**Kick-off: hand-launched mapping aircraft**

Our survey customers map farms, quarries and pipeline routes alone, from a car. Multicopters need several batteries for one site. We will build an electric fixed-wing mapping drone, 40 a year.

**Flight**
- 2 hours at 60 km/h with the survey camera aboard, at about 50 W. Supply is 14.4 V, to suit our field chargers.
- Take-off mass 2.0 kg with that camera. Payload rating 0.5 kg.
- One person throws it. It must fly at 11 m/s.
- Span no more than 2.4 m, for launching from farm tracks.
- Structure good for 6 g with full payload.

**Landing and handling**
- It lands on its belly in grass or stubble: 1.5 m/s of sink, and up to 20 g forward.
- Dismantled, it goes in our field case, 1,430 × 420 × 330 mm inside.
- The operator must be able to isolate the motor from outside while autopilot and controls stay live.
- Summer sun, dust and wet grass, up to 40 °C.

**Camera (fixed)**
- Body 89.8 × 63 × 36.2 mm, 290 g, looking straight down.
- Lens 56 mm in diameter and 40 mm long, with an M37 × 0.75 filter thread.
- Two M3 threads in each end of the body.

**Money**
- Factory cost €3,800 without the camera.
- €15,000 for all tooling.

**Making it**
We are a small aircraft and instrument workshop. Between our own floor and regional suppliers we can get machining, casting, moulding, printing in metal and plastic, sheet work, composite lay-up, forming, cutting of sheet and foam, rubber parts, wiring and circuit boards. Buy standard flight equipment.

# The design

## What two hours and a hand throw ask for

I size for 2.4 kg, since a 2.0 kg aircraft looks hard to reach at this cost. With a lift coefficient of 1.3, 0.34 m² of wing stalls at √(2 × 23.5 / (1.225 × 0.34 × 1.3)) = 9.3 m/s. With the full 0.5 kg payload (2.6 kg) it is 9.7 m/s.

At 60 km/h I estimate a glide ratio of 13, so 1.8 N of drag and 30 W in the air. At 67% through propeller, motor and controller that takes 45 W; camera, radios and sensors add 9 W, so the pack gives about 54 W. Autopilot, servos and regulator losses aren't in that sum yet.

Span is 2.15 m. Cutting it to 1.6 m adds about 0.2 N of induced drag, or 5 W at the pack, and the flight drops below 2 h. Going to 2.4 m saves only about 0.05 N and makes the wing heavier.

At 6 g and 2.6 kg each wing lifts 76 N, centred 420 mm from its root: 32 N m at the joint.

## Where the propeller, camera and joints go

| Choice | Taken | Alternative | Why it loses |
|---|---|---|---|
| Layout | Nose propeller, pod and boom | Propeller behind the pod, above the boom | Shaft sits some 170 mm above the balance point; 16 N of thrust pitches it down with 2.7 N m, all the tail has at 11 m/s |
| Wing | Two panels on a 154 mm centre section | Two halves joined in the middle | Joint moment rises to 38 N m, and the wing covers the deck where the camera hatch should be |
| Tail | V-tail, removable | Low tailplane and fin | Tailplane runs about 60 mm above the stubble; one more surface to build |
| Cells | Four pouch cells, 9 Ah, 490 g | Eight 18650 cells, 7 Ah | 101 Wh, 90% usable, less 2 Wh for the climb, gives 1.6 h at 54 W |
| Shells | Formed ASA | Hand-laid laminate | Lighter, but six shells at two hours each is 12 h of labour per aircraft |

The camera sits 118.5 mm behind the root's leading edge and the battery 130 mm ahead of it. I expect balance at about 29% of the mean chord.

## A wing that slides on

A 12 × 9 mm carbon tube joins the panels. Its section modulus is 116 mm³, so 32 N m gives 276 MPa; such tube bears 500 MPa or more. Two 3 mm pins, 117 mm apart, set each panel's incidence, and one M3 screw holds it on.

The tube reaches 120 mm into each panel. There the moment is 76 N × 0.30 m = 23 N m. Two 6 × 0.8 mm carbon caps, 19.5 mm apart, carry it at about 245 MPa; pultruded strip bears 800 MPa or more.

The skins are only 0.4 mm above and 0.3 mm below, so they need backing. A routed foam core supports most of the upper skin, which bears compression and sun. Lightening cells open downward, toward the skin that is pulled in flight.

## Blades that must survive a belly landing

The 279 mm propeller reaches 73 mm below the belly, so its blades fold. They swing aft on 3 mm pins and stop 5° forward of open.

The 800 rpm/V motor makes 9.55/800 × 28 A = 0.33 N m before losses; I rate its peak at 0.32. Cruise needs about 40 W at 6,000 rpm, or under 0.07 N m, against 0.26 rated. Two bearings inside the motor take the thrust. A 3 mm laminate cross holds it, and cooling air enters between the arms.

## Six surfaces, six servos

| Surface | Needed at 60 km/h | Servo, rated |
|---|---|---|
| Flap, 60° down | 1.3 × 170 Pa × 0.466 × 0.042 × 0.021 m = 0.09 N m | 0.18 N m, link 1:1 |
| Aileron | About 0.05 N m | 0.18 N m |
| Ruddervator | About 0.03 N m | 0.12 N m |

Aileron and tail horns are longer than their servo arms, which adds torque. Fabric strips serve as hinges: no pins or slots to gather grit. The flap's lies at the bottom so that it can drop 60°. The tail's volume coefficient is about 0.45.

## Keeping the camera sharp and whole

Four silicone mounts of 3.3 N/mm under 0.31 kg put the camera at 33 Hz; the propeller turns at about 100 Hz in cruise. In a landing, pegs stop sideways travel at 1.5 mm. Rubber buffers catch the cradle 1.5 mm down, and hard rims stop it at 6 mm. A replaceable filter is the window, 15 mm above the belly.

The battery pushes forward with 0.49 × 20 × 9.81 = 96 N at 20 g. Its sled has a 3 mm front stop, higher than the pack's middle and tied back by side cheeks.

## What €15,000 of tooling leaves open

The design has 28 different intricate plastic pieces. Even at €2,000 a mould, injection moulding would cost €56,000. Powder printing needs none, and lets one piece combine ribs, seats and ducts. Tooling money goes into six forming moulds.

| Pieces | Material | Process | What it asks of the shape |
|---|---|---|---|
| Fuselage halves, wing skins | ASA | Vacuum formed, routed | Draft, open edges, frames glued behind |
| Control-surface skins | ASA 0.4 mm | Laser cut | Flat faces |
| Frames, fins, hatches, mounts, root boxes | PA12 | Powder printed | Walls near 1 mm, backed by ribs |
| Wing cores | Rigid foam, 35 kg/m³ | Routed, bought | Pockets with cutter radii |
| Leading-edge beads | Filled epoxy resin | Poured | Closed between the skins |
| Webs, ribs, closing spars | Plywood | Laser cut | Flat |
| Motor cross, horns | Phenolic laminate | Laser cut, horns drilled | Flat |
| Hinges | Fabric | Laser cut | Straight strips |
| Propeller hub, hatch knob | Aluminium 6061-T6 | Turned, milled | Simple access for tools |
| Pads, seals | Foam, EPDM | Laser cut | Flat blanks |
| Autopilot and power boards | FR4 | Etched, assembled; power board varnished | Keyed sockets |

Motor, blades, servos, battery, radios, sensors, carbon stock, connectors and screws are bought.

## Power and leads

Separate 6 V and 5 V regulators feed the servos and the avionics. A red plug in the left side, 225 mm behind the propeller, interrupts only the motor controller's supply. A closed bulkhead keeps cooling air out of the autopilot and camera bays.

Wing leads run through rows of cells in the core to a six-pin plug at each root. Tail leads run through the boom to another. Two 3 mm hoses run up inside the pylon from the airspeed probe to its sensor. A third runs from ports in the boom to the barometer.

## Closing it up, and getting back in

Each wing is built on its lower skin, with spar, leads and core laid in before the upper skin closes it. Frames are glued into one fuselage half and the other closes over them. Motor, battery sled, avionics tray and camera then go in through two hatches.

In the field the battery lifts out under the canopy and the camera under the top hatch. With the camera out, the tray slides back for service. Wing servos come out through screwed covers, tail servos through taped ones. The tail comes off with two screws.

## Check against the brief

| Target | Verdict |
|---|---|
| 2 h at 60 km/h | To be tested: 130 Wh × 90%, less 2 Wh for the climb, lasts 2.1 h at 54 W. Autopilot, servos and regulator losses come on top and must be measured before release: 2 h allows 115 / 2 = 57.5 W in all |
| About 50 W, 14.4 V | Voltage met; power missed by an estimated 4 W or more. Propeller, motor and controller must reach at least 30 / (50 − 9) = 73%: other blades and motor windings have to be tried on a bench before release, and may cost launch thrust |
| 2.0 kg | Missed: about 2.4 kg estimated, the price of formed and printed plastics. Question to the buyer before release: is that acceptable, or are hand-laid shells worth 12 h of labour per aircraft? The six formed ones weigh about 0.46 kg (0.26 m² of 1 mm and 0.48 m² of 0.35 mm ASA); at half that, the aircraft still weighs about 2.2 kg |
| 0.5 kg payload | To be tested; it is in the 6 g load, but leaves little spare endurance |
| Flying at 11 m/s | To be tested; stall estimated at 9.3 to 9.7 m/s |
| Span 2.4 m | Met: 2.15 m |
| 6 g | To be tested; tube and caps have margin, the glued root box needs a load test |
| 1.5 m/s and 20 g landing | To be tested |
| Field case | Met: the fuselage is 1,120 mm long and 192 wide; the tail on its side takes 464 × 183 beside it, the panels lie on top, each under 50 mm deep with its fittings. Together that is 1,120 × 375 × 234 mm, in 1,430 × 420 × 330 |
| Motor isolation | Met by the outside plug |
| Camera | Met: cradle and window use its own threads |
| Sun, dust, wet | To be tested, up to 40 °C; the red skins' temperature in full sun has to be measured against the XPS core's limit of about 75 °C |
| Cost and tooling | Not costed; formed shells, printed pieces and laser-cut flats are meant to serve both. Prices for 40 aircraft a year and for the six moulds have to be set against €3,800 and €15,000 |

The model still has the present blades, the 800 rpm/V motor and the formed shells; other blades, another motor winding or hand-laid shells aren't in it yet.

Weak spots I accept:
- The fuselage sheet thins most in the deep wing stubs. They are only fairings, because the centre frame carries the wing.
- Clearance of 0.1 mm in a tail link lets its surface move about 0.4°.

Still open: an aged or cold battery falls short of 2 h: with a tenth less capacity it lasts (117 × 0.9 − 2) / 54 = 1.9 h. The buyer has yet to say whether 2 h may hold for a new, warm pack only; if not, the pack must grow to at least (2 × 54 + 2) / 0.81 = 136 Wh.

design.py (build123d, millimetres) builds the pieces and their assembly, and ends with product, the parts list, where each made piece names the folder of its shop programs. Its other words: bodies: what moves as one, the first standing still; joins: how the copies of a body hold; joints: a tree, each at 0 in the pose drawn; holds_by: the pair that keeps a setting, or hand, or load; stops: copies that meet at the end of a range; loops: pins that close a linkage; cables: drawn only; order: each copy with the way it comes from, and how far; show: about six seconds of the product at work; in_place: wound, tied or threaded where it sits; yearly: how many are made in a year; spec: the ratings, loads, sizes and flows of such a product; drives: what moves each axis; tools: tool points with their payload; balances: it walks, flies, swims or balances. Part 1 of 4:

FILE: design.py
"""Fixed-wing mapping drone. X runs along the right wing, Y forward from the root's leading edge, Z up from the belly."""

import functools
import itertools
import math
from types import SimpleNamespace

from build123d import *


# ---------------------------------------------------------------- walls and fits

SKIN = {1: 0.4, -1: 0.3}
SURFACE_SKIN, HULL_WALL = 0.4, 1.0
FEATHER, FEATHER_W = 0.15, 1.5  # what a wing skin loses at its trimmed edges
BOND, CORE_BOND = 0.2, 0.1  # glue lines under a formed skin: of a frame or spar, and of the foam core
LINING = HULL_WALL + BOND
LOOSE_LINING = LINING + BOND  # where a frame is only bedded in glue, and doesn't locate
SEAM_BOND = 0.18  # between two shells
SEAM_LAP, STRIP_BOND = 6, 0.3  # how far each fuselage half lies on the strip behind the seam, and the glue line there
SHELL, WEB = 0.85, 1.4
PLY, THIN_PLY = 1.5, 1
SEAM, SLIP, SEAT, SNUG = 0.3, 0.3, 0.15, 0.05  # round a hatch; sliding in a sintered piece; each side of what is glued in one; between faces pressed together
M3_CLEAR, M3_SINK, INSERT_D, INSERT_L = 3.4, 6.8, 4, 4
TAPPING_CLEAR, TAPPING_PILOT, POST_D = 2.4, 1.8, 5

# ---------------------------------------------------------------- wing, in the panel's frame: s along it, y forward, z up

ROOT_X, ROOT_Z = 77, 110  # the root's leading edge
DIHEDRAL, INCIDENCE = 3, 2
PANEL, ROOT_CHORD = 999, 198
FLAP_END, AILERON_END = 468, 924
LEADING_EDGE = [(0, 0), (200, -5), (400, -14), (600, -32), (750, -54), (850, -77), (AILERON_END, -102), (960, -125), (985, -158), (995, -181), (PANEL, -195)]
TRAILING_SWEEP, TIP_RAKE = 11, 14
EDGE, EDGE_LAP = {side: skin + BOND for side, skin in SKIN.items()}, 0.8  # the trailing edge above and below the chord; how far a surface's skins run on to meet
AFT_SLOPE = {1: 0.2, -1: 0.035}  # the flat aft faces above and below
# The section's arcs above and below: part of the chord, height in chords.
WING_ARCS = {1: [(0, 0), (0, 0.04), (0.16, 0.082), (0.38, 0.082), (0.5, 0.082), (0.56, 0.44 * AFT_SLOPE[1]), (0.66, 0.34 * AFT_SLOPE[1])],
             -1: [(0, 0), (0, 0.018), (0.1, 0.9 * AFT_SLOPE[-1]), (0.3, 0.7 * AFT_SLOPE[-1])]}
SKIN_ROOT = {1: 0.8, -1: 0}  # the panel leans against an upright stub
HINGE_ROOT, HINGE_TIP = -152, -159
HINGE_GAP, HINGE_LAP, HINGE_CLOTH = 0.6, 5, 0.2  # each side of the line
COVE = 5.5  # from the hinge line to each closing spar
# Ends, hinged skin, where the other skin begins, link's station, arm's lean, travel (down is positive).
SURFACES = {"flap": SimpleNamespace(start=1.5, end=FLAP_END - 0.5, side=-1, setback=1, link=113, lean=-30, travel=[-5, 60]),
            "aileron": SimpleNamespace(start=FLAP_END + 0.5, end=AILERON_END - 1, side=1, setback=2.8, link=525, lean=0, travel=[-25, 15])}
SURFACE_RIBS = [3, FLAP_END - 1.5, AILERON_END - 2.5]
SPAR_Y, SPAR_SWEEP, SPAR_END = -63, 2.8, 860
CAP_W, CAP_T = 6, 0.8
ROOT_RIB, BOX_BAY, TIP_RIB = 1.8, 40, AILERON_END + 1
CORE_START, CORE_END, BEAD, BEAD_END = 23, 978, 3, 988  # the foam core, and the resin bead behind the leading edge's seam
CELL_W, CELL_LAND, CELL_ROOF, CELL_L, CELLS_END = 8, 3, 2, 100, 930  # the cells that lighten the core, open to its underside
CUTTER_R, POCKET_Z = 3.2, 11.5  # the inside corners of its pockets, and the depth of a servo's
LEAD_LANES = {"flap": 4, "aileron": 2}  # the row of cells behind the spar in which the leads come to each bay

PITOT_S, PITOT_TIP, PITOT_Z, PITOT_D = 518, 95, -25, 4
PITOT_OUT, PITOT_IN, PITOT_W, STATIC_HOLES = 78, 18, 7, 14  # the tube, its flat shank, and its static holes from the tip
HOSE_D, HOSE_PITCH, BARB_D, BARB_L = 3, 3.2, 2.2, 4
PYLON_W, PYLON_CHORD, PYLON_YS = 9.4, 28, (-5, -27)  # the middle of its blade at the probe and at the foot
PYLON_FOOT, PYLON_FOOT_Y, PYLON_FOOT_Z, PYLON_FOOT_T = (24, 46), -34, -5.2, 1.2
PYLON_SCREWS = [(8.5, PYLON_FOOT_Y), (-8.5, PYLON_FOOT_Y)]
AIRSPEED, AIRSPEED_Y = (11, 13, 7), -47  # it stands on the pylon's foot, and comes out with it
SENSOR_LEAD_X, SENSOR_LEAD_Z, SENSOR_LEAD_HOLE = -3.5, 4.5, 4.5  # its lead comes through the spar's web

JOINER_Y, JOINER_Z, JOINER_D, JOINER_BORE, JOINER_IN = -52, 116.3, 12, 9, 120
SLEEVE_D, SLEEVE_BORE, CENTRE_SLEEVE = 13, 12.1, 140
PINS, PIN_D, PIN_L, PIN_IN = [(-18, 113), (-135, 110)], 3, 20, 11
PLUG_Y, PLUG_Z, PLUG_W, PLUG_H, PLUG_L = -104, 112.5, 16, 8, 10  # six-pin MPX plug
LOCK_X, LOCK_Y, LOCK_Z = 89, -74, 123.3
PLUG_FLOAT, PLUG_LEAD_IN, PIN_LEAD_IN = 0.6, 0.8, 1.4
TONGUE_W, TONGUE_H, TONGUE_Z, TONGUE_L, TONGUE_TAPER = 10, 6, 113, 19, (4, 1.5)

# Servos, from the output's axis in the arm's plane: case (x0, x1, y0, y1, thickness), arm, spline.
WING_SERVO = SimpleNamespace(case=(3.5, 33.5, -22.5, 7.5, 10), arm=14, spline=5, y=42, z=5.8)
TAIL_SERVO = SimpleNamespace(case=(-21.5, -2.5, -5.5, 18, 8), arm=12, spline=4, y=34, z=0)
LUG_X, LUG_YS, LUG_T = 18.5, (-25.2, 10.2), 1.5
ARM_T, EYE_R, LINK_PIN, LINK_HOLE = 1.5, 2.6, 1.6, 1.65
AILERON_EYE = (-3, -7.5)
HORN_FOOT = 22
BAY = (-11, 49, 11, 58)  # the opening under a wing servo: x0, x1, y0, y1
BAY_R, BAY_FLANGE, BAY_FLOOR = 4, 3, SKIN[-1] + 0.18
COVER_SCREWS = [(-7.3, 28), (45.3, 38)]
SERVO_PLUG, SERVO_PLUG_SPOT = (4, 22, 10), (39, 40)  # a JR plug in its socket, 2.54 pitch; on edge beside each wing servo
BIGHT_X, BIGHT_YS = (48, 56), (45, 59)  # the slack that lets it out of the bay
LEAD_Z, LEAD_PITCH, LEAD_TURN_X = 4.2, 1.5, -7  # the leads run side by side, and turn forward round each servo
FAIRING_W, FAIRING_DEEP, FAIRING_END = 9, 14.5, 24
CLEVIS_L, CLEVIS_W, CLEVIS_H, CLEVIS_SLOT, CLEVIS_BORE, ROD_L = 15, 4.6, 4, 7, 1.57, 25

# ---------------------------------------------------------------- tail, in a fin's frame: u along it, y forward, z square to it

VEE = 36  # each fin above the level
APEX_Y, APEX_Z = -714, 65.5
FIN, FIN_CHORD, FIN_ROOT, RUDDER_END = 287, 130, 20, 242
FIN_LEADING = [(0, 0), (60, -1), (120, -3), (170, -10), (210, -23), (RUDDER_END, -42), (265, -66), (279, -92), (285, -111), (FIN, -120)]
FIN_SWEEP, FIN_RAKE, FIN_EDGE, FIN_SLOPE = 13.5, 8.5, 0.5, 0.066
FIN_ARCS = [(0, 0), (0, 0.026), (0.1, 0.042), (0.26, 0.042), (0.33, 0.042), (0.38, 0.62 * FIN_SLOPE), (0.44, 0.56 * FIN_SLOPE)]
RUDDER_HINGE_ROOT, RUDDER_HINGE_TIP = -85, -79
TAIL_LINK, TAIL_EYE = 45, (-3, -12)
RUDDERVATOR = SimpleNamespace(start=FIN_ROOT + 1, end=RUDDER_END - 0.8, side=1, setback=2, link=TAIL_LINK, travel=[-20, 20])  # built like the aileron
RUDDER_RIBS = [RUDDERVATOR.start + 1, RUDDERVATOR.end - 1]
TAIL_BAY = (-22.4, 4, -8, 20.5)  # round the servo: x0, x1, y0, y1
TAIL_SEAT_Z, TAIL_PLUG_Y = 2.3, 4.3  # under the servo's seat its plug slides from the bay into the fin's spigot
TAIL_ROD_L = 20
SPIGOT, SPIGOT_YS = 10, (-74, -8)
SADDLE_Y, SADDLE_L, SADDLE_W, FOOT_Z, PLINTH_Z = -766.5, 89, 21, 57, 51  # the foot stands on a flat plinth that rises through the deck
TAIL_FAIRING = [(-728, 10, 6.5), (-722, 9.5, 4.8), (-712, 7.5, 2.4), (-700, 5, 1.2), (-690, 2.5, 0.9)]  # y, half width, height
TAIL_SCREWS, TAIL_SCREW_Z = (-742, -786), 62.5

# ---------------------------------------------------------------- fuselage

NOSE_Y, THRUST_Z, SEAT_Z = 281, 66, 55
# y, half width, top, shoulder, keel, fullness above and below (0.55 is an ellipse)
POD = [(-810, 5, SEAT_Z, 51.5, 45, 0.6, 0.6),
       (-806, 8, SEAT_Z, 51, 41, 0.7, 0.6),
       (-799, 10.5, SEAT_Z, 50.5, 36, 0.8, 0.6),
       (-783, 12, SEAT_Z, 50, 32, 0.85, 0.6),
       (-735, 13, SEAT_Z, 50, 29, 0.85, 0.6),
       (-712, 13.5, SEAT_Z, 49, 28, 0.85, 0.6),
       (-680, 15, 54.5, 48, 26, 0.88, 0.6),
       (-570, 19, 61.5, 54, 19.5, 0.88, 0.6),
       (-450, 26, 73.5, 65, 12.5, 0.88, 0.64),
       (-330, 37, 88, 78, 6, 0.88, 0.7),
       (-260, 44, 99, 89, 3, 0.9, 0.76),
       (-198, 52, 109, 98, 1.5, 0.9, 0.83),
       (-140, 55, 121, 107, 1, 0.9, 0.88),
       (-72, 55, 128, 113, 1, 0.92, 0.9),
       (0, 54, 126, 111, 1, 0.92, 0.9),
       (75, 49, 116, 102, 6.5, 0.92, 0.78),
       (140, 42, 108.5, 94, 16, 0.88, 0.72),
       (200, 33, 100, 83, 28, 0.76, 0.66),
       (248, 25, 92, 73, 39, 0.62, 0.58),
       (NOSE_Y, 19, 85, 68.5, 47, 0.52, 0.52)]
DRAFT = math.tan(math.radians(1.5))
# The wing stub in plan: y, how far it reaches out, how flat it lies.
STUB = [(-222, 0.03, 0.2), (-208, 0.13, 0.65), (-202, 0.27, 0.9), (-198.5, 0.46, 1), (-196, 0.68, 1), (-192, 0.9, 1), (-184, 1, 1), (-165, 1, 1), (-140, 1, 1), (-105, 1, 1),
        (-72, 1, 1), (-50, 1, 1), (-30, 1, 1), (-16, 1, 1), (-8, 0.92, 1), (-3.5, 0.72, 1), (0, 0.47, 0.95), (5, 0.28, 0.7), (14, 0.12, 0.35), (32, 0.03, 0.1)]
STUB_TIP = ROOT_X + 7  # it is formed longer, and trimmed
STUB_RIM = 2.4  # a formed edge is hollow and blunt

HATCH_Y, HATCH_W, HATCH_L, HATCH_R, LEDGE = -118.5, 140, 93, 4, 4
HATCH_BAY, HATCH_RIB, HATCH_RIM = 30, 3, 11
KNOB_Y, KNOB_Z, KNOB_D, KNOB_H = -158, 118.5, 8, 6
KNOB_CHAMFER, KNOB_BOSS, KNOB_LIFT, KNOB_NECK_D = 1, 5, 4.5, 2.3  # a captive screw: undone, it rises by the lift and then carries the hatch
CANOPY = [(68, 135), (68, 113), (115, 88), (165, 79), (205, 85), (226, 91), (226, 135)]  # seen from the side
CANOPY_R = 12
GRIP_Y, GRIP_Z, GRIP = 118, 98.5, (20, 8, 5)  # the finger recess in the canopy's left side: length, height and depth
MAGNET_X, MAGNET_Y, MAGNET_Z, MAGNET_D, MAGNET_H = 20, 73, 110.4, 5, 2
BLISTER = [(-5, 1.5, 0.8), (5, 6, 4.5), (17, 10, 8), (28, 12, 11), (37, 10, 10), (42, 5.5, 6), (44, 1.5, 2.5)]  # y, half width, height
HELIX_Y, HELIX_Z, HELIX_D, HELIX_L = 28, 77, 18, 50  # the satellite antenna stands up through the deck into the blister
SKID_YS, SKID_W, SKID_BOSS = (-190, 50), 40, 62
WELL_D, WELL_WALL, WELL_Z = 46, 3, 7  # the lens looks down a well in the skid, and never reaches its rim
SEAL_T, SEAL_SQUEEZE = 15, 3.9  # soft foam between the well's rim and the lens's shoulder
LIDAR_Y, LIDAR, LIDAR_Z = 10, (20, 30, 32), 3
OUTLET_YS, OUTLET_Z, OUTLET_L, OUTLET_W = (62, 76, 90), 55, 28, 8  # gills in the right side, ahead of the closed bulkhead
DRAIN, DRAIN_D = (10, 56), 3  # at the foot of that bulkhead
STATIC_PORT, STATIC_PORT_D = (-598, 44), 2  # one in each side of the boom
HOSE_SOCKET_D, HOSE_SOCKET_L = 5, 6  # a pipe joins the two, and a hose leads from it to the barometer
ARMING_X, ARMING_Y, ARMING_Z, ARMING_WINDOW = -42.5, 64, 50, (19, 11.5, 3.3)  # the arming plug, in the left side ahead of the wing
SLEEVE_BED, SLEEVE_WALL, ROOF_END, ROOF_SLIT = SLEEVE_D + 2 * BOND, 1, 57, 8  # the sleeve's closed bore; toward the wing the stub is too thin for all of its roof
GLUE_HOLES, GLUE_HOLE_D = (12, 36, 60), 2
RINGS = (-172, JOINER_Y - SLEEVE_BED / 2 - WEB / 2, 50)  # the centre frame's bulkheads; the front one is closed
FLANGE_W, RIB_T, RIB_Z = 7, 1, 24  # every bulkhead and rib is glued to the shell by a flange; where the ribs end below
GRIP_RIBS, GRIP_RIB_X, CAMERA_RIB_X, MID_RIB_X, MID_RIB_T = (-27, 4), 45, 42, 48.5, 2  # they back the flanks where the hand grips
LEAD_NOTCH = (-29, 106)  # the autopilot's power lead is bedded in the front bulkhead here
SPINES = {"Front": ((-470, -173), (-300, -435)), "Rear": ((-721.5, -470.3), (STATIC_PORT[0], -686))}  # the boom's seam strips: their ends, and their frames
BEARERS, SLED_Z = (100, 172), 31
KEEL_HOLES = [(114, 22, 10), (128, 23, 8)]  # y, z and diameter
BEARER_HOLE = (12, 22, 10)  # air passes the rear bearer: x, z and diameter

# ---------------------------------------------------------------- equipment

CAMERA, CAMERA_Z, LENS_D, LENS_L = (89.8, 63, 36.2), 55.1, 56, 40
CAMERA_SCREW_YS, CAMERA_SCREW_Z = (-15, 15), 8
LENS_NOSE_D, FILTER_THREAD, FILTER_D, FILTER_H, FILTER_IN = 42, 37, 39, 3.5, 2  # M37 x 0.75 filter thread
CRADLE_T, DAMPER_X, DAMPER_Y = 1.6, 25, 37.5
DAMPER_AF, DAMPER_CAP, DAMPER_H, DAMPER_WAIST, DAMPER_THREAD = 7, 3.5, 15, 5, 3
CAP_POCKET, CAP_PLAY = 2.4, 0.2  # the cradle holds each damper's hexagon while its screw is turned
BUMP_X, BUMP_D, BUMP_L, BUMP_PLAY = 40, 8, 9, 1.5  # in a landing the cradle's pegs meet their cups' walls, and rubber buffers on their floors
BUMP_BUFFER, BUMP_TRAVEL = 8, 6  # the buffers' height; how far the cradle can sink before it lies on the cups' rims
BEAM_X, BEAM_Z = 31.5, 30  # the inner edge of the shelf that carries the cups, and the underside of the dampers' beams
COAX_WAY, COAX_HOLE = (38, 24), 6
TRAY_Y, TRAY_Z, TRAY_W, TRAY_L, TRAY_T, TRAY_SCREW = -34, 66, 76, 72, 1.6, (35, -78)
TRAY_PAD, TRAY_PAD_Y, TRAY_PAD_SQUEEZE = (4, 8, 3), -8, 0.45  # rubber presses the tray's front corners on the rails
POST_H, BOARD_T, BOARD_R = 5, 1.6, 2
MOUNT_D, MOUNT_H, MOUNT_BARB, MOUNT_TRAVEL = 6, 8, 3.4, 1.5  # 0.4 N/mm each: the autopilot rides at 38 Hz, between stops
FENCE_W, FENCE_LAP = 12, 2.5  # those stops, and how far they reach under the board
BAROMETER, BAROMETER_ROOM = (4, -14), (5.6, 3.6, 2.2)  # under its cap
AUTOPILOT, AUTOPILOT_HOLES = (68, 64), (61, 57)
AUTOPILOT_PLUGS = {"Right wing": (28, -10), "Left wing": (-28, -10), "Satellite receiver": (-19, -25), "Tail": (-5, -27), "Camera": (8, -25), "Cellular modem": (20, -25),
                   "Power": (-14.5, 27), "Height sensor": (5, 25), "Radio modem": (18, 25), "Service": (28, 8)}
SERVICE, SERVICE_AT = (11, 7, 12), (46, -76.5, 92)  # USB-C, under the top hatch
POWER_PLUGS, XT60_X, PIGTAIL, PIGTAIL_HOLE = {"Autopilot": (13.3, 12.7), "Throttle": (-4.4, 12.7)}, 22, (-23, 2), 3
XT60_W, XT60_H, XT60_PITCH, XT60_BODY, XT60_NOSE = 16, 8.2, 7.2, 8.5, 7
POWER_BOARD, POWER_HOLES, POWER_Y, POWER_Z = (64, 38), (58, 32), 115, 67
# Modules under the tray: place on it; width, length and height; the diagonal of its two holes.
MODULES = {"Satellite receiver": ((-15.5, -15), (29, 36, 7), 1), "Cellular modem": ((15.5, -13), (29, 40, 6), -1), "Radio modem": ((0, 22), (38, 21, 9), 1)}
ANTENNA_D, ANTENNA_L = 6, 90
RADIO_ANTENNA, CELLULAR_ANTENNA = (-240, 7), (-478, 28)  # y and z of their feet: the first stands upright, the second lies in the boom
PACK_W, PACK_H, PACK_L, PACK_R = 37.6, 62, 104, 3  # four pouch cells of 9 x 60 x 95 on edge, with their tabs and board at the aft end
PACK_Y, PACK_SWELL, STRAP_Y, STRAP_W = 130, 1, 157, 16  # its place sets the balance; it has room to swell on each side
PACK_Z, PAD_T, BUFFER_T, POCKET_LEAD_IN = SLED_Z + 3.2, 2, 4, 2
PLUG_PAD_L, PLUG_PAD_T = XT60_W + 4, 1.5
STOP_W, STOP_H, STOP_T, BILGE_CUT = 30, 38, 3, 5  # the sled's front stop reaches above the pack's middle; beside its foot the corners are cut away for the belly
CONTROLLER, CONTROLLER_Y = (9, 52, 24), 120

# ---------------------------------------------------------------- propeller drive

FIREWALL_Y, FIREWALL_T, FIREWALL_ARM, FIREWALL_HUB = 269, 3, 8, 15  # a cross: the cooling air passes between its arms
COLLAR_Y, COLLAR_WALL, SHOULDER_L = 234, 1, 8  # the nose collar that carries it
GUARD_R, GUARD_Y, LEAD_ANGLE = 15.2, 260, -45  # the wall between the motor's can and its leads
MOTOR_D, MOTOR_L, SHAFT_D, SHAFT_L = 28, 38, 4, 17
MOTOR_SCREWS = [(8, 0), (-8, 0), (0, 9.5), (0, -9.5)]  # the 16 x 19 motor face
VENT_R, VENT_D, SHAFT_HOLE = 10, 4, 7
PROP_Y, PROP_D, PROP_PITCH = 289, 279, 178  # 11 x 7 inch
BLADE_SCREW_L, BLADE_SHANK = 18, 11
YOKE_T, YOKE_H, BLADE_PIN_X, BLADE_ROOT, BLADE_PIN, FORK_PLAY = 8, 12, 23, 8, 3, 0.2
BLADE_ARCS = [(0.45, 0), (0.45, 0.4), (0.2, 0.65), (0, 0.6), (-0.2, 0.55), (-0.4, 0.3), (-0.55, 0), (-0.4, -0.2), (-0.2, -0.4), (0, -0.4), (0.2, -0.4), (0.45, -0.35), (0.45, 0)]
BLADE = [(29, 6.5, 3), (42, 15, 3), (60, 21, 2.3), (85, 21, 1.8), (110, 16, 1.4), (130, 10, 1), (PROP_D / 2, 5, 0.7)]  # radius, chord, thickness
FOLD = 81
HEEL_PLAY, CONE = 0.3, 5  # between a blade's heel and its fork's floor; how far the blade leans forward before they meet
FORK_FLOOR = BLADE_PIN_X - BLADE_ROOT / 2 - HEEL_PLAY
ADAPTER_Y, HUB_D, STUD_D, STUD_END, STUD_THREAD = 275, 16, 8, 299.5, 9  # M8 x 1
ADAPTER_BORE_L, SHAFT_CHAMFER = FIREWALL_Y + SHAFT_L - ADAPTER_Y, 0.7  # the shaft's end is the adapter's stop
DRIVE_PIN_X, DRIVE_PIN_D, DRIVE_PIN_L = 6, 2, 6
SET_SCREW_Y, SET_SCREW_L, SHAFT_FLAT, SHAFT_FLAT_L = 282.6, 4, 1.6, 3.4
SPINNER_D, SPINNER_L, SPINNER_THREAD, SPINNER_BORE_L, TOMMY_D, TOMMY_Z = 18, 16, 10, 11.5, 2, 13.3


# ================================================================ curves, frames and small features

def smooth(rows):
    """A function that passes through the rows (station, values...) without overshoot, and runs on straight past the ends."""
    rates = [[(v - u) / (b[0] - a[0]) for u, v in zip(a[1:], b[1:])] for a, b in zip(rows, rows[1:])]
    slopes = [rates[0], *([2 * p * q / (p + q) if p * q > 0 else 0 for p, q in zip(a, b)] for a, b in zip(rates, rates[1:])), rates[-1]]

    def values(s):
        if not rows[0][0] < s < rows[-1][0]:
            k = 0 if s <= rows[0][0] else -1
            return [v + (s - rows[k][0]) * m for v, m in zip(rows[k][1:], slopes[k])]
        k = max(i for i, row in enumerate(rows) if row[0] <= s)
        h = rows[k + 1][0] - rows[k][0]
        t = (s - rows[k][0]) / h
        return [(1 - t) ** 2 * ((1 + 2 * t) * a + t * h * p) + t * t * ((3 - 2 * t) * b + (t - 1) * h * q) for a, b, p, q in zip(rows[k][1:], rows[k + 1][1:], slopes[k], slopes[k + 1])]

    return values


def straight_to(points, *corners):
    """A chain of cubic arcs, carried on by straight lines."""
    points = [Vector(p) for p in points]
    for corner in corners:
        points += [points[-1] + (Vector(corner) - points[-1]) * (k / 3) for k in (1, 2, 3)]
    return points


def arc_through(a, b, c, d):
    """The control points of the cubic arc that passes through four points."""
    return [a, (b * 18 - a * 5 - c * 9 + d * 2) / 6, (c * 18 - d * 5 - b * 9 + a * 2) / 6, d]


def arc_points(points, count):
    """Points along a chain of cubic arcs, count to each."""
    arcs = [[tuple(p) for p in points[k:k + 4]] for k in range(0, len(points) - 1, 3)]
    return [points[0]] + [Vector(*(a * (1 - t) ** 3 + 3 * t * (1 - t) * (b * (1 - t) + c * t) + d * t ** 3 for a, b, c, d in zip(*arc))) for arc in arcs for t in ((i + 1) / count for i in range(count))]


def height_at(points, y):
    """The height at y of a chain of arcs that runs aft."""
    line = arc_points(points, 60)
    a, b = next(((a, b) for a, b in zip(line, line[1:]) if b.Y <= y < a.Y), line[-2:])
    return a.Z + (b.Z - a.Z) * (y - a.Y) / (b.Y - a.Y)


def outline(points):
    """The face inside a closed chain of cubic arcs."""
    return Face(Wire([Edge.make_bezier(*points[k:k + 4]) for k in range(0, len(points) - 1, 3)]))


def fair_loft(section, stations):
    """A smooth solid through section(s), a closed chain of cubic arcs; it follows the sections closely between the stations too."""
    section = functools.cache(section)
    faces = [outline(section(s)) for s in (stations[0], stations[-1])]
    for s, t in zip(stations, stations[1:]):
        rails = [arc_through(*points) for points in zip(*(section(u) for u in (s, s + (t - s) / 3, t - (t - s) / 3, t)))]
        faces += [Face.make_bezier_surface(rails[k:k + 4]) for k in range(0, len(rails) - 1, 3)]
    return Solid(Shell(faces))


def frame_at(origin, x_dir, z_dir):
    x, z = Vector(x_dir).normalized(), Vector(z_dir)
    return Location(Plane(Vector(origin), x, z - x * x.dot(z)))


def spot(place, *point):
    return (place * Pos(*point)).position


def way(place, *direction):
    return spot(place, *direction) - place.position


def left(place, symmetric="X"):
    """The place on the left for a mirrored piece, or for one that is symmetric across that axis of its own."""
    flip = lambda v: Vector(-v.X, v.Y, v.Z)
    return frame_at(flip(place.position), -flip(way(place, 1, 0, 0)), flip(way(place, 0, 0, 1))) * {"X": Rot(), "Y": Rot(Z=180), "Z": Rot(Y=180)}[symmetric]


def both(*places, symmetric="X"):
    """Those places, then the same on the left."""
    return [*places, *(left(place, symmetric) for place in places)]


def mirrored(piece):
    with BuildPart() as other:
        add(piece.mirror(Plane.YZ))
    return other.part


def block(x0, x1, y0, y1, z0, z1, at=Pos()):
    return at * Solid.make_box(x1 - x0, y1 - y0, z1 - z0, Plane((x0, y0, z0)))


def peg(start, along, d, length, at=Pos()):
    return at * Solid.make_cylinder(d / 2, length, Plane(Vector(start), z_dir=along))


def countersunk(top, length, at=Pos()):
    """The room for an M3 countersunk screw that points down."""
    cone = Solid.make_cone(M3_SINK / 2, M3_CLEAR / 2, (M3_SINK - M3_CLEAR) / 2, Plane(Vector(top), z_dir=(0, 0, -1)))
    return at * cone.fuse(peg(top, DOWN, M3_CLEAR, length), peg(top, UP, M3_SINK, 2))


UP, DOWN, RIGHT, LEFT, FORE, AFT = (0, 0, 1), (0, 0, -1), (1, 0, 0), (-1, 0, 0), (0, 1, 0), (0, -1, 0)
CUT, KEEP = Mode.SUBTRACT, Mode.INTERSECT
WING = Pos(ROOT_X, 0, ROOT_Z) * Rot(Y=-DIHEDRAL) * Rot(X=INCIDENCE)
LEVEL = WING.inverse()  # the aircraft's frame, seen from the panel
TAIL = Pos(0, APEX_Y, APEX_Z) * Rot(Y=-VEE)
SPAR = frame_at((0, SPAR_Y, 0), way(Rot(Z=-SPAR_SWEEP), 1, 0, 0), AFT)
WING_PLUG, TAIL_PLUG = Pos(ROOT_X, PLUG_Y, PLUG_Z), frame_at((0, sum(TAIL_SCREWS) / 2, FOOT_Z), UP, RIGHT)
leading_edge, fin_leading_edge, pod = smooth(LEADING_EDGE), smooth(FIN_LEADING), smooth(POD)
PYLON = Pos(PITOT_S, leading_edge(PITOT_S)[0], 0)  # in the right panel's frame; it is mirrored to the left
SENSOR_LEAD_T = (PITOT_S + SENSOR_LEAD_X) / math.cos(math.radians(SPAR_SWEEP))


# ================================================================ the outer shape

def foil_side(s, front, rear, arcs, edge, side, wall):
    """One side of an aerofoil from its leading to its trailing edge, lying wall inside the outer face."""
    nose = front(s)[0]
    chord, inset = nose - rear, wall * math.hypot(1, front(s + 0.5)[0] - front(s - 0.5)[0])
    points = [Vector(s, nose - f * chord - inset * max(1 - 4 * f, 0), side * (h * chord + edge - wall) * bool(h)) for f, h in arcs]
    return straight_to(points, (s, rear, side * (edge - wall)))


def foil(sides, rear):
    """A closed section from its two sides, cut off at rear."""
    upper, lower = (straight_to(side[:-3], (side[0].X, rear, side[-1].Z + (side[-4].Z - side[-1].Z) * (rear - side[-1].Y) / (side[-4].Y - side[-1].Y))) for side in sides)
    return straight_to(upper, lower[-1]) + lower[-2::-1]


def trailing_edge(s):
    return -ROOT_CHORD + TRAILING_SWEEP * s / AILERON_END - TIP_RAKE * (max(s - AILERON_END, 0) / (PANEL - AILERON_END)) ** 2


def hinge_y(s):
    return HINGE_ROOT + (HINGE_TIP - HINGE_ROOT) * s / AILERON_END


def wing_side(s, side, wall=0.0):
    return foil_side(s, leading_edge, trailing_edge(s), WING_ARCS[side], EDGE[side], side, wall)


def under_skin(s, side, bond):
    """That side, a glue line under its skin. At the nose both keep behind the thicker skin."""
    return foil_side(s, leading_edge, trailing_edge(s), WING_ARCS[side], EDGE[1], side, SKIN[1] + bond)


def aft_point(s, y, side, wall=0.0):
    """A point on one of the wing's flat aft faces, or wall under it."""
    return Vector(s, y, side * (EDGE[side] - wall + AFT_SLOPE[side] * (y - trailing_edge(s))))


def aft_face(side):
    """That face's frame: X along the hinge line, Y forward."""
    root, tip, rear = aft_point(0, HINGE_ROOT, side), aft_point(AILERON_END, HINGE_TIP, side), aft_point(0, -ROOT_CHORD, side)
    return frame_at(root, tip - root, (tip - root).cross(root - rear))


def wing_half(side, wall=0.0, lip=2.0, start=-2.0):
    """The panel above or below its chord plane, with a lip past that plane. With wall: the room under the skin."""
    def section(s):
        points = wing_side(s, side, wall)
        flare, past = Vector(0, 0.1 * lip * (-1 if wall else 1), 0), Vector(0, 0, -side * (lip + wall))
        return straight_to(points, Vector(s, points[-1].Y, 0) - flare + past, points[0] + flare + past, points[0])

    return fair_loft(section, [start - wall, *(s for s, _ in LEADING_EDGE[1:-1]), PANEL - 3 * wall])


def wing_section(s, rear, bond):
    """The section that lies a glue line under the skins."""
    return foil([under_skin(s, side, bond) for side in (1, -1)], rear)


def wing_room(start, end):
    return fair_loft(lambda s: wing_section(s, hinge_y(s) + COVE, BOND), [start, end])


def wing_filling(start, end, bond):
    """All the room between the skins, as far aft as it is of use."""
    return fair_loft(lambda s: wing_section(s, trailing_edge(s) + 7, bond), [start, *(s for s, _ in LEADING_EDGE if start < s < end), end])


def nose_strip(depth):
    """Seen from above: all that lies less than depth behind the leading edge."""
    stations = [*range(0, 900, 50), *range(900, BEAD_END + 10, 10)]
    with BuildSketch() as strip:
        with BuildLine():
            edge = Spline([(s, leading_edge(s)[0] - depth * math.hypot(1, leading_edge(s + 0.5)[0] - leading_edge(s - 0.5)[0])) for s in stations])
            Polyline(edge @ 1, (PANEL + 5, (edge @ 1).Y), (PANEL + 5, 10), (0, 10), edge @ 0)
        make_face()
    return strip.sketch


def fin_trailing_edge(u):
    return -FIN_CHORD + FIN_SWEEP * u / RUDDER_END - FIN_RAKE * (max(u - RUDDER_END, 0) / (FIN - RUDDER_END)) ** 2


def rudder_hinge_y(u):
    return RUDDER_HINGE_ROOT + (RUDDER_HINGE_TIP - RUDDER_HINGE_ROOT) * u / RUDDER_END


def fin_point(u, y, side, wall=0.0):
    """A point on one of the fin's flat aft faces, or wall under it."""
    return Vector(u, y, side * (FIN_EDGE - wall + FIN_SLOPE * (y - fin_trailing_edge(u))))


def fin_face(side):
    """That face's frame: X along the hinge line, Y forward."""
    root, tip, rear = fin_point(0, RUDDER_HINGE_ROOT, side), fin_point(RUDDER_END, RUDDER_HINGE_TIP, side), fin_point(0, -FIN_CHORD, side)
    return frame_at(root, tip - root, (tip - root).cross(root - rear))


def wedge(name):
    """A control surface's sizes, with the hinge line, the trailing edge and the flat faces that it is built between."""
    if name == "ruddervator":
        return SimpleNamespace(**vars(RUDDERVATOR), hinge=rudder_hinge_y, edge=fin_trailing_edge, point=fin_point, face=fin_face)
    return SimpleNamespace(**vars(SURFACES[name]), hinge=hinge_y, edge=trailing_edge, point=aft_point, face=aft_face)


def fin_body(start, end, wall=0.0):
    """A length of the fin. With wall: the room inside, as far aft as it is 0.8 high."""
    def section(u):
        rear = fin_trailing_edge(u)
        return foil([foil_side(u, fin_leading_edge, rear, FIN_ARCS, FIN_EDGE, side, wall) for side in (1, -1)], rear + bool(wall) * (wall + 0.4 - FIN_EDGE) / FIN_SLOPE)

    return fair_loft(section, [start, *(u for u, _ in FIN_LEADING[1:] if start < u < end), end])


@functools.cache
def shoulder_rows():
    """The widest line inside the fuselage: y, how far it reaches out toward the wing, how flat it lies, its upper and its lower edge."""
    root = [[spot(WING, p) for p in under_skin(0, side, LINING - SKIN[1])] for side in (1, -1)]
    rows = [(y, 0, 0, z, z - 0.06 * (z - keel)) for y, _, _, z, keel, *_ in POD if not STUB[0][0] <= y <= STUB[-1][0]]
    for y, reach, flat in STUB:
        upper, lower = (height_at(side, min(max(y, -ROOT_CHORD), -3)) for side in root)
        upper -= 0.03 * (pod(y)[1] - upper)
        upper = pod(y)[2] + (upper - pod(y)[2]) * flat
        rows.append((y, reach, flat, upper, upper - max((upper - lower - 0.4) * (reach > 0.6), STUB_RIM + 3 * (1 - flat))))
    return sorted(rows)


@functools.cache
def shoulder_line():
    return smooth(shoulder_rows())


def lining_side(y):
    """The right half of the section that frames are cut to, from the top seam to the keel."""
    width, top, side, keel, full_top, full_keel = pod(y)
    lean = [math.hypot(1, b - a) for a, b in zip(pod(y - 0.5), pod(y + 0.5))]
    width, top, keel = width - LINING * lean[0], top - LINING * lean[1], keel + LINING * lean[3]
    reach, flat, upper, lower = shoulder_line()(y)
    out, waist = reach * (STUB_TIP - width), side - 0.2 * (side - keel)
    crown, under = full_top * width + 0.2 * out, lower - (lower - waist) * (0.33 - 0.28 * flat)
    rim_top, rim_under = Vector(width + out, y, upper), Vector(width + out, y, lower)
    above = rim_top + Vector(-0.7 * out * flat, 0, full_top * (top - DRAFT * width - upper) * (1 - flat) + 0.7 * out * DRAFT)
    below = Vector(width + 0.15 * out, y, under)
    sweep = (shoulder_line()(y + 1)[0] - shoulder_line()(y - 1)[0]) * (STUB_TIP - width) / 2
    bulge = (upper - lower) * (1 + flat * math.hypot(1, sweep)) / 3
    return [Vector(0, y, top), Vector(crown, y, top - DRAFT * crown), above,
            rim_top, rim_top + (rim_top - above).normalized() * bulge, rim_under + (rim_under - below).normalized() * bulge,
            rim_under, below, Vector(width, y, (under + waist) / 2 + 0.3 * flat * (under - waist)),
            Vector(width, y, waist), Vector(width, y, waist - full_keel * (waist - keel)), Vector(full_keel * width, y, keel + DRAFT * full_keel * width), Vector(0, y, keel)]


@functools.cache
def lining_normals(y):
    """Points round that section, each with the outward normal there."""
    here = arc_points(lining_side(y), 30)
    aft, fore = (arc_points(lining_side(y + step), 3) for step in (-0.01, 0.01))
    along = [Vector(RIGHT), *((here[k + 1] - here[k]).normalized() + (here[k] - here[k - 1]).normalized() for k in range(10, len(here) - 1, 10)), Vector(LEFT)]
    return [(point, tangent.cross(b - a).normalized()) for point, tangent, a, b in zip(here[::10], along, aft, fore)]


def hull_side(y, depth):
    """The section that lies depth under the fuselage's outer face. The wall is thicker in the stub's edges."""
    crease = 1 + 0.3 * shoulder_line()(y)[1]
    points = [point + normal * (LINING - depth * (crease if k in (4, 5) else 1)) for k, (point, normal) in enumerate(lining_normals(y))]
    return [points[0]] + [p for k in range(0, len(points) - 1, 3) for p in arc_through(*points[k:k + 4])[1:]]


def hull_half(depth=0.0, start=POD[0][0], end=NOSE_Y + 3, lip=2.0):
    """A length of the fuselage's right half, depth under its outer face, with a lip past the centre plane."""
    def section(y):
        points = hull_side(y, depth)
        if y in (start, end):
            points = [Vector(p.X, y + (LINING - depth) * (1 if y == end else -1), p.Z) for p in points]
        past, flare = Vector(-lip - depth, 0, 0), Vector(0, 0, 2 * DRAFT * lip * (-1 if depth else 1))
        return straight_to(points, points[-1] + past - flare, points[0] + past + flare, points[0])

    return fair_loft(section, [start, *(y for y, *_ in shoulder_rows() if start + 0.5 < y < end - 2), end])


def flank_room(start, end, depth):
    """All that lies deeper than depth inside the belly and the right flank, as far up as the stub."""
    def section(y):
        points = hull_side(y, depth)[6:]
        if y in (start, end):
            points = [Vector(p.X, y, p.Z) for p in points]
        return straight_to(points, Vector(-2, points[-1].Y, points[-1].Z + 0.1), (-2, y, 145), (points[0].X + 1, y, 145), points[0])

    return fair_loft(section, [start, *(y for y, *_ in shoulder_rows() if start + 0.5 < y < end - 2), end])


def hull_section(y, depth=LINING):
    """The whole section that a flat frame is cut to."""
    half = [Vector(p.X, p.Z) for p in hull_side(y, depth)]
    return outline(half + [Vector(-p.X, p.Y) for p in half[-2::-1]])


def lining_z(x, y, deck):
    """The height of the lining, x from the deck's or the keel's seam."""
    points = lining_side(y)
    line = arc_points(points[:4] if deck else points[:-5:-1], 200)
    a, b = next((a, b) for a, b in zip(line, line[1:]) if a.X <= x < b.X)
    return a.Z + (b.Z - a.Z) * (x - a.X) / (b.X - a.X)


def seam_strip(start, end, deck):
    """The strip behind the deck's or the keel's seam, on which both fuselage halves are glued."""
    inward = -1 if deck else 1

    def section(y):
        half = arc_through(*(Vector(x, y, lining_z(x, y, deck) + inward * (STRIP_BOND - BOND)) for x in (SEAM_LAP * k / 3 for k in range(4))))
        outer = [Vector(-p.X, y, p.Z) for p in half[:0:-1]] + half
        inner = [p + Vector(0, 0, inward * (SHELL + 0.6 * abs(p.Z - half[0].Z))) for p in outer[::-1]]
        return straight_to(straight_to(outer, inner[0]) + inner[1:], outer[0])

    return fair_loft(section, [start, *(y for y, *_ in POD if start + 2 < y < end - 2), end])


# ================================================================ wing

def bay_place(name):
    """A wing servo's bay: on the lower skin's outer face, where the link crosses the hinge line."""
    return aft_face(-1) * Pos(SURFACES[name].link, 0, 0)


def hinge_place(name):
    """The middle of a hinge strip, at the root. It lies under the thicker of the two skins that it joins."""
    surface = wedge(name)
    return surface.face(surface.side) * Pos(0, 0, -surface.side * ((SURFACE_SKIN if name in SURFACES else SHELL) + SNUG + HINGE_CLOTH / 2))


@functools.cache
def linkage(name):
    """A surface's link on the right: its plane (X along the hinge), the hinge, the servo, its arm, the rod and its length, and the horn's eye."""
    if name == "ruddervator":
        panel, servo, lean, hinge = TAIL, TAIL_SERVO, 0, hinge_place("ruddervator")
        plane = frame_at((TAIL_LINK, rudder_hinge_y(TAIL_LINK), 0), way(hinge, 1, 0, 0), UP)
    else:
        panel, servo, lean, hinge = WING, WING_SERVO, SURFACES[name].lean, hinge_place(name)
        plane = frame_at(spot(bay_place(name), LUG_X, 0, 0), way(hinge, 1, 0, 0), way(bay_place(name), 0, 0, 1)) * Pos(-LUG_X, 0, 0)
    axis = Vector(0, *tuple(spot(plane.inverse(), hinge.position))[1:])
    case = Pos(0, servo.y, servo.z)
    tip = spot(case * Rot(X=lean), 0, 0, -servo.arm)
    eye = {"flap": axis + tip - case.position, "aileron": Vector(0, *AILERON_EYE), "ruddervator": Vector(0, *TAIL_EYE)}[name]
    world = panel * plane
    return SimpleNamespace(plane=plane, eye=eye, hinge=world * Pos(axis), case=world * case, arm=world * case * Rot(X=lean), length=(tip - eye).length,
                           rod=world * frame_at(eye, RIGHT, Vector(RIGHT).cross(tip - eye)))


def skin_cuts(side, on_left=False):
    """What the router takes from a formed wing skin, seen from above."""
    with BuildSketch() as cuts:
        Polygon((-10, hinge_y(-10) + HINGE_GAP), (-10, -ROOT_CHORD - 20), (AILERON_END, -ROOT_CHORD - 20), (AILERON_END, HINGE_TIP + HINGE_GAP), align=None)
        fillet(cuts.vertices(), 2)
        for name in SURFACES if side < 0 else ():
            x, y, _ = spot(bay_place(name), (BAY[0] + BAY[1]) / 2, (BAY[2] + BAY[3]) / 2, 0)
            with Locations((x, y)):
                RectangleRounded(BAY[1] - BAY[0], BAY[3] - BAY[2], BAY_R, rotation=math.degrees(math.atan2(HINGE_TIP - HINGE_ROOT, AILERON_END)))
        if side > 0:
            with Locations(tuple(spot(LEVEL, LOCK_X, LOCK_Y, LOCK_Z))[:2]):
                Circle(M3_SINK / 2 + SEAM)
        elif on_left:
            add(PYLON * pylon_foot(SEAM))
    return cuts.sketch


@functools.cache
def wing_shell(side):
    edge, clear = SKIN[side] - FEATHER, SKIN[side] + 0.1
    with BuildPart() as shell:
        add(wing_half(side))
        add(wing_half(side, SKIN[side]), mode=CUT)
        add(block(SKIN_ROOT[side], PANEL + 10, -ROOT_CHORD - 20, 10, *sorted((side * SEAM_BOND / 2, side * 30))), mode=KEEP)
        with BuildSketch(Plane(aft_face(side) * rib_place(0))):
            Polygon(*[(y, -side * depth) for y, depth in ((0, edge), (HINGE_GAP, edge), (HINGE_GAP + FEATHER_W, clear), (0, clear))], align=None)
        extrude(amount=AILERON_END, both=True, mode=CUT)
        for name in SURFACES if side < 0 else ():
            loft([bay_place(name) * Pos(0, 0, depth) * bay_sketch(more) for more, depth in ((-0.1, edge), (FEATHER_W, clear))], ruled=True, mode=CUT)
    return shell.part


def make_wing_skin(side, on_left=False):
    with BuildPart() as skin:
        add(wing_shell(side))
        extrude(skin_cuts(side, on_left), 30, both=True, mode=CUT)
    return mirrored(skin.part) if on_left else skin.part


@functools.cache
def spar_height(t, side):
    """The outer face of a spar cap, t along the spar."""
    edges = [spot(SPAR, t, 0, w) for w in (-CAP_W / 2, CAP_W / 2)]
    return side * min(side * height_at(under_skin(p.X, side, BOND), p.Y) for p in edges)


def spar_band(*edges):
    """The spar seen from behind, between two edges (side, depth under the cap's outer face)."""
    stations = [ROOT_RIB + 0.2 + (SPAR_END - ROOT_RIB - 0.2) * k / 10 for k in range(11)]
    with BuildSketch() as band:
        with BuildLine():
            a, b = [Spline([(t, spar_height(t, side) - side * depth) for t in stations]) for side, depth in edges]
            Line(a @ 0, b @ 0)
            Line(a @ 1, b @ 1)
        make_face()
    return band.sketch

def make_spar_cap(side):
    with BuildPart() as cap:
        extrude(spar_band((side, 0), (side, CAP_T)), CAP_W / 2, both=True)
    return cap.part


def make_spar_web():
    with BuildPart() as web:
        with BuildSketch():
            add(spar_band((1, CAP_T), (-1, CAP_T)))
            with Locations((SENSOR_LEAD_T, SENSOR_LEAD_Z)):
                Circle(SENSOR_LEAD_HOLE / 2, mode=CUT)
        extrude(amount=PLY / 2, both=True)
    return web.part


def rib_place(s):
    return frame_at((s, 0, 0), FORE, RIGHT)


def make_tip_rib():
    """Closes the wing's tip where the aileron ends."""
    ys = [hinge_y(TIP_RIB) + COVE + THIN_PLY, hinge_y(TIP_RIB), trailing_edge(TIP_RIB) + 7]
    inside = lambda y, side: side * min(side * height_at(wing_side(TIP_RIB + k * PLY / 2, side, SKIN[side] + (0.02 if side > 0 else 0.1)), y) for k in (1, -1))
    with BuildPart() as rib:
        with BuildSketch():
            Polygon(*[(y, inside(y, side)) for side in (1, -1) for y in ys[::side]], align=None)
        extrude(amount=PLY / 2, both=True)
    return rib.part


def pocket(roof):
    """What a cutter takes from the core's underside, up to that face."""
    return Solid.extrude(roof, (0, 0, -30))


def rounded(x0, x1, y0, y1, at):
    with BuildSketch() as plan:
        with Locations(((x0 + x1) / 2, (y0 + y1) / 2)):
            RectangleRounded(x1 - x0, y1 - y0, CUTTER_R)
    return at * plan.sketch.face()


def lane_point(row, t):
    """In plan: t along a row of cells. The rows lie side by side, counted aft from the spar."""
    return spot(SPAR, t, 0, math.copysign(CAP_W / 2 + abs(row) * (CELL_W + CELL_LAND) - CELL_W / 2, row))


def cell(row, start, end):
    """A cell between the centres of its round ends. Its roof keeps under the upper skin."""
    a, b = (p + Vector(UP) * (min(height_at(under_skin(p.X, 1, CORE_BOND), p.Y + k * CELL_W / 2) for k in (1, -1)) - CELL_ROOF) for p in (lane_point(row, start), lane_point(row, end)))
    return pocket(frame_at((a + b) / 2, b - a, UP) * Rot(Z=90) * slot((b - a).length + CELL_W, CELL_W))


def core_cells(solid_plans):
    """The cells that fit between the core's edges and the plans (s0, s1, y0, y1) that stay solid. The leads' rows have no cross lands."""
    reach = CELL_W / 2 + CELL_LAND - 0.5
    ducts = [(LEAD_LANES[name], start, SURFACES[name].link + BAY[0] + CELL_W / 2) for name, start in zip(SURFACES, (0, SURFACES["flap"].link + BIGHT_X[1]))]

    def fits(row, t):
        s, y, _ = lane_point(row, t)
        in_duct = any(row == lane and start <= t <= end for lane, start, end in ducts)
        in_plan = any(s0 - reach < s < s1 + reach and y0 - reach < y < y1 + reach for s0, s1, y0, y1 in solid_plans)
        return not in_duct and not in_plan and hinge_y(s) + COVE + THIN_PLY + reach < y < leading_edge(s + reach)[0] - BEAD - reach - 1

    cells = [cell(*duct) for duct in ducts]
    for row, start in itertools.product((*range(-5, 0), *range(1, 8)), range(CORE_START + CELL_W, CELLS_END, CELL_L)):
        for free, run in itertools.groupby(range(start, min(start + CELL_L - CELL_W - CELL_LAND + 1, CELLS_END)), lambda t: fits(row, t)):
            if free and len(run := list(run)) > CELL_W:
                cells.append(cell(row, run[0], run[-1]))
    return cells


def plan_of(shape):
    box = shape.bounding_box()
    return box.min.X, box.max.X, box.min.Y, box.max.Y


@functools.cache
def core_blank():
    """The core's two routed faces, its outline and the spar's slot."""
    spar_line, past_rib = hinge_y(0) + COVE + THIN_PLY + BOND, TIP_RIB + CUTTER_R
    with BuildPart() as blank:
        add(wing_filling(CORE_START, CORE_END, CORE_BOND))
        with BuildSketch() as waste:
            Polygon((0, spar_line), (past_rib, spar_line + HINGE_TIP - HINGE_ROOT), (past_rib, -ROOT_CHORD - 5), (0, -ROOT_CHORD - 5), align=None)
            fillet(waste.vertices(), CUTTER_R)
            add(nose_strip(BEAD + SNUG))
            add(rounded(0, JOINER_IN + 5, SPAR_Y - 4, JOINER_Y + 9, Pos()))
            add(Pos(0, SPAR_Y) * Rot(Z=-SPAR_SWEEP - 90) * Pos(0, SPAR_END / 2) * slot(SPAR_END + 2 * CUTTER_R + 1, 2 * CUTTER_R))
        extrude(amount=30, both=True, mode=CUT)
    return blank.part


def make_wing_core(on_left=False):
    """Rigid foam backs both skins, so that they cannot wrinkle in the sun or under load. Every pocket opens square to the chord plane, and has the cutter's corners."""
    x0, x1, _, y1 = BAY
    flanges, pockets, front = [], [], y1 + 8
    for bay in (bay_place(name) for name in SURFACES):
        roof = bay * Pos(0, 0, POCKET_Z)
        flanges.append(rounded(x0 - BAY_FLANGE - 0.5, x1 + BAY_FLANGE + 0.5, 0, front, bay * Pos(0, 0, BAY_FLOOR + SHELL + SLIP)))
        pockets += [rounded(x0 - 1, x1 + 1, WING_SERVO.y + WING_SERVO.case[2] - 3, front, roof), rounded(x1 - 10, BIGHT_X[1] + 3, BIGHT_YS[0] - 3, front, roof),
                    rounded(LUG_X - 6, LUG_X + 6, 0, WING_SERVO.y + LUG_YS[0] + 6, roof * Pos(0, 0, POCKET_Z))]
    if on_left:
        half, nose = PYLON_FOOT[0] / 2 + BAY_FLANGE + 1, PYLON_FOOT_Y + PYLON_FOOT[1] / 2 + BAY_FLANGE + 1
        pockets.append(rounded(-half, half, spot(PYLON.inverse() * SPAR, PITOT_S, 0, CUTTER_R - 0.5).Y, nose, PYLON * Pos(0, 0, 20)))
    with BuildPart() as core:
        add(core_blank())
        for roof in flanges + pockets:
            add(pocket(roof), mode=CUT)
        add(core_cells([(0, JOINER_IN + 5, SPAR_Y - 4, JOINER_Y + 9), *(plan_of(roof) for roof in pockets)]), mode=CUT)
    return mirrored(core.part) if on_left else core.part


@functools.cache
def make_nose_bead():
    """Thickened resin behind the leading edge: it laps both skins across their seam."""
    with BuildPart() as bead:
        add(wing_filling(ROOT_RIB + 1, BEAD_END, SEAT))
        extrude(nose_strip(BEAD), 30, both=True, mode=KEEP)
    return bead.part


def closing_spar_place(name, offset):
    hinge = wedge(name).hinge
    return frame_at((0, hinge(0) + offset, 0), (1, hinge(1) - hinge(0), 0), AFT)


def closing_spar(surface, start, end, offset, walls, tip_drop=0.0):
    """A strip that stands between the aft faces, offset ahead of the hinge line."""
    with BuildPart() as spar:
        with BuildSketch():
            Polygon(*[(s, surface.point(s, surface.hinge(s) + offset - THIN_PLY / 2, side, walls[side] + drop).Z)
                      for s, side, drop in ((start, -1, 0), (end, -1, 0), (end, 1, tip_drop), (start, 1, 0))], align=None)
        extrude(amount=THIN_PLY / 2, both=True)
    return spar.part


def make_rear_spar():
    return closing_spar(wedge("flap"), ROOT_RIB + SNUG, AILERON_END + 0.2, COVE + THIN_PLY / 2, EDGE, tip_drop=0.2)


def make_surface_spar(name):
    surface = wedge(name)
    return closing_spar(surface, surface.start, surface.end, -COVE - THIN_PLY / 2, dict.fromkeys(SKIN, SURFACE_SKIN + 0.02))


def surface_skin_place(name, side):
    return wedge(name).face(side) * Pos(0, 0, -side * SURFACE_SKIN / 2)


def make_surface_skin(name, side):
    surface = wedge(name)
    front = HINGE_GAP if side == surface.side else surface.setback
    corners = [*((s, surface.edge(s) - EDGE_LAP) for s in (surface.start, surface.end)), *((s, surface.hinge(s) - front) for s in (surface.end, surface.start))]
    with BuildPart() as skin:
        with BuildSketch():
            Polygon(*[tuple(spot(surface.face(side).inverse(), surface.point(s, y, side)))[:2] for s, y in corners], align=None)
            if side < 0:
                with Locations((surface.link, 0)):
                    Rectangle(PLY + 0.5, HORN_FOOT + 0.5, align=(Align.CENTER, Align.MAX), mode=CUT)
        extrude(amount=SURFACE_SKIN / 2, both=True)
    return skin.part


def surface_section(name, s):
    """The room in a control surface behind its spar."""
    surface = wedge(name)
    front, rear = surface.hinge(s) - COVE - THIN_PLY - 0.03, surface.edge(s) + (5 if name in SURFACES else 8)
    return [surface.point(s, y, side, SURFACE_SKIN + 0.04) for y, side in ((front, -1), (front, 1), (rear, 1), (rear, -1))]


def make_surface_rib(s, name="flap"):
    with BuildPart() as rib:
        with BuildSketch():
            Polygon(*[(p.Y, p.Z) for p in surface_section(name, s + 3 * (s == SURFACE_RIBS[1]))], align=None)
        extrude(amount=PLY / 2, both=True)
    return rib.part


def make_horn(name):
    link = linkage(name)
    section = [tuple(spot(link.plane.inverse(), p))[1:] for p in surface_section(name, wedge(name).link)]
    (front, floor), (rear, tail), eye = section[0], section[-1], (link.eye.Y, link.eye.Z)
    heel = floor + (tail - floor) * (front + HORN_FOOT) / (front - rear)
    with BuildPart() as horn:
        with BuildSketch():
            Polygon(*section, align=None)
            Polygon((front, floor + 0.3), (-HORN_FOOT, heel + 0.3), (eye[0] - 2.2, eye[1] - 2), (eye[0] + 2.6, eye[1] + 1.5), (front, floor - 1), align=None)
            with Locations(eye):
                Circle(EYE_R + 0.4)
                Circle(LINK_HOLE / 2, mode=CUT)
        extrude(amount=PLY / 2, both=True)
    return horn.part


def make_hinge(name):
    surface = wedge(name)
    with BuildPart() as strip:
        with BuildSketch():
            with Locations(((surface.start + surface.end) / 2, 0)):
                Rectangle(surface.end - surface.start - 4, 2 * HINGE_LAP)
        extrude(amount=HINGE_CLOTH / 2, both=True)
    return strip.part


@functools.cache
def make_root_box():
    """Root rib, sleeve bed, the channel that hands the joiner's load to the spar, and the seats of pins, plug and lock."""
    bed, end = SLEEVE_D / 2 + SEAT, ROOT_X + JOINER_IN + SLIP
    with BuildPart() as channel:
        extrude(Pos(0, 0, -PLY / 2 - SNUG) * spar_band((1, CAP_T + SEAT), (-1, CAP_T + SEAT)), CAP_W / 2, dir=DOWN)
        extrude(Pos(0, 0, -PLY / 2 - SNUG - 1) * spar_band((1, CAP_T + 1.6), (-1, CAP_T + 1.6)), CAP_W, dir=DOWN, mode=CUT)
        add(block(0, JOINER_IN + 2, -30, 30, -10, 10), mode=KEEP)
    with BuildPart() as box:
        add(block(-2, ROOT_RIB, -ROOT_CHORD, -3, -20, 30))
        for side in (1, -1):
            add(block(ROOT_X, end + 1, *sorted((JOINER_Y + side * bed, JOINER_Y + side * (bed + 1))), 90, 140, LEVEL))
        add(peg((ROOT_X, JOINER_Y, JOINER_Z), RIGHT, 2 * bed + 2 * SHELL, end - ROOT_X + 1, LEVEL))
        for x in (ROOT_X + BOX_BAY, ROOT_X + 2 * BOX_BAY, end):
            add(block(x, x + 2, JOINER_Y - 25, JOINER_Y + bed + 1, 90, 140, LEVEL))
        add(block(ROOT_X, ROOT_X + BOX_BAY, JOINER_Y - 25, JOINER_Y - bed - 0.5, 90, 140, LEVEL))  # solid where the spar is close
        add(block(ROOT_RIB + 0.1, 200, -20, 30, -PLY / 2 - 0.02, 20, SPAR) & block(ROOT_RIB + 0.1, 200, -100, 0, -20, 30), mode=CUT)
        for side in (1, -1):
            add(block(ROOT_RIB + 0.1, 200, *sorted((spar_height(JOINER_IN, side) - side * (CAP_T + 0.2), side * 30)), -CAP_W / 2 - 0.2, 0, SPAR), mode=CUT)
        add(SPAR * channel.part)
        for y, z in PINS:
            add(peg((ROOT_X, y, z), RIGHT, PIN_D + 3, PIN_IN + 1, LEVEL))
        add(round_plug(0, PLUG_L, 1, LEVEL * WING_PLUG))
        add(tongue(SLIP + 1, LEVEL))
        add(peg((LOCK_X, LOCK_Y, TONGUE_Z), UP, M3_SINK + 2, LOCK_Z - TONGUE_Z, LEVEL))
        add(wing_room(-3, JOINER_IN + 10), mode=KEEP)
        add(block(ROOT_X - 10, ROOT_X, -250, 50, 80, 150, LEVEL), mode=CUT)
        add(peg((ROOT_X - 1, JOINER_Y, JOINER_Z), RIGHT, 2 * bed - 0.02, end - ROOT_X + 1, LEVEL), mode=CUT)
        add(block(ROOT_X - 1, ROOT_X + 5, JOINER_Y - bed, JOINER_Y + bed, JOINER_Z, 140, LEVEL), mode=CUT)
        add(block(end - 12, end, JOINER_Y - 2.5, JOINER_Y + 2.5, 90, JOINER_Z, LEVEL), mode=CUT)  # here the sleeve is bedded on the skin
        for y, z in PINS:
            add(peg((ROOT_X - 1, y, z), RIGHT, PIN_D + 2 * SEAT, PIN_IN + 1, LEVEL), mode=CUT)
        add(round_plug(-1, PLUG_L + 1, SEAT, LEVEL * WING_PLUG), mode=CUT)
        add(tongue(SLIP, LEVEL, lift=-SLIP), mode=CUT)
        loft([LEVEL * tongue_section(x, more) for x, more in ((ROOT_X - 0.5, SLIP + 1.3), (ROOT_X + 1.3, -0.1))], mode=CUT)  # lead-in
        add(countersunk((LOCK_X, LOCK_Y, LOCK_Z), LOCK_Z - TONGUE_Z, LEVEL), mode=CUT)
    return box.part


def tongue(more=0.0, at=Pos(), lift=0.0):
    """The centre frame's tongue, or the room round it."""
    return block(ROOT_X - 3, ROOT_X + TONGUE_L + more, LOCK_Y - TONGUE_W / 2 - more, LOCK_Y + TONGUE_W / 2 + more, TONGUE_Z - TONGUE_H / 2 - more, TONGUE_Z + TONGUE_H / 2 + more + lift / 2, at)


def tongue_section(x, more):
    return Pos(x, LOCK_Y, TONGUE_Z) * Face.make_rect(TONGUE_W + 2 * more, TONGUE_H + 2 * more, Plane.YZ)


def round_plug(x0, x1, more, at):
    """The room for a plug, or its collar."""
    return block(x0, x1, -PLUG_W / 2 - more, PLUG_W / 2 + more, -PLUG_H / 2 - more, PLUG_H / 2 + more, at)


def bay_sketch(more):
    with BuildSketch() as bay:
        with Locations(((BAY[0] + BAY[1]) / 2, (BAY[2] + BAY[3]) / 2)):
            RectangleRounded(BAY[1] - BAY[0] + 2 * more, BAY[3] - BAY[2] + 2 * more, BAY_R + more)
    return bay.sketch
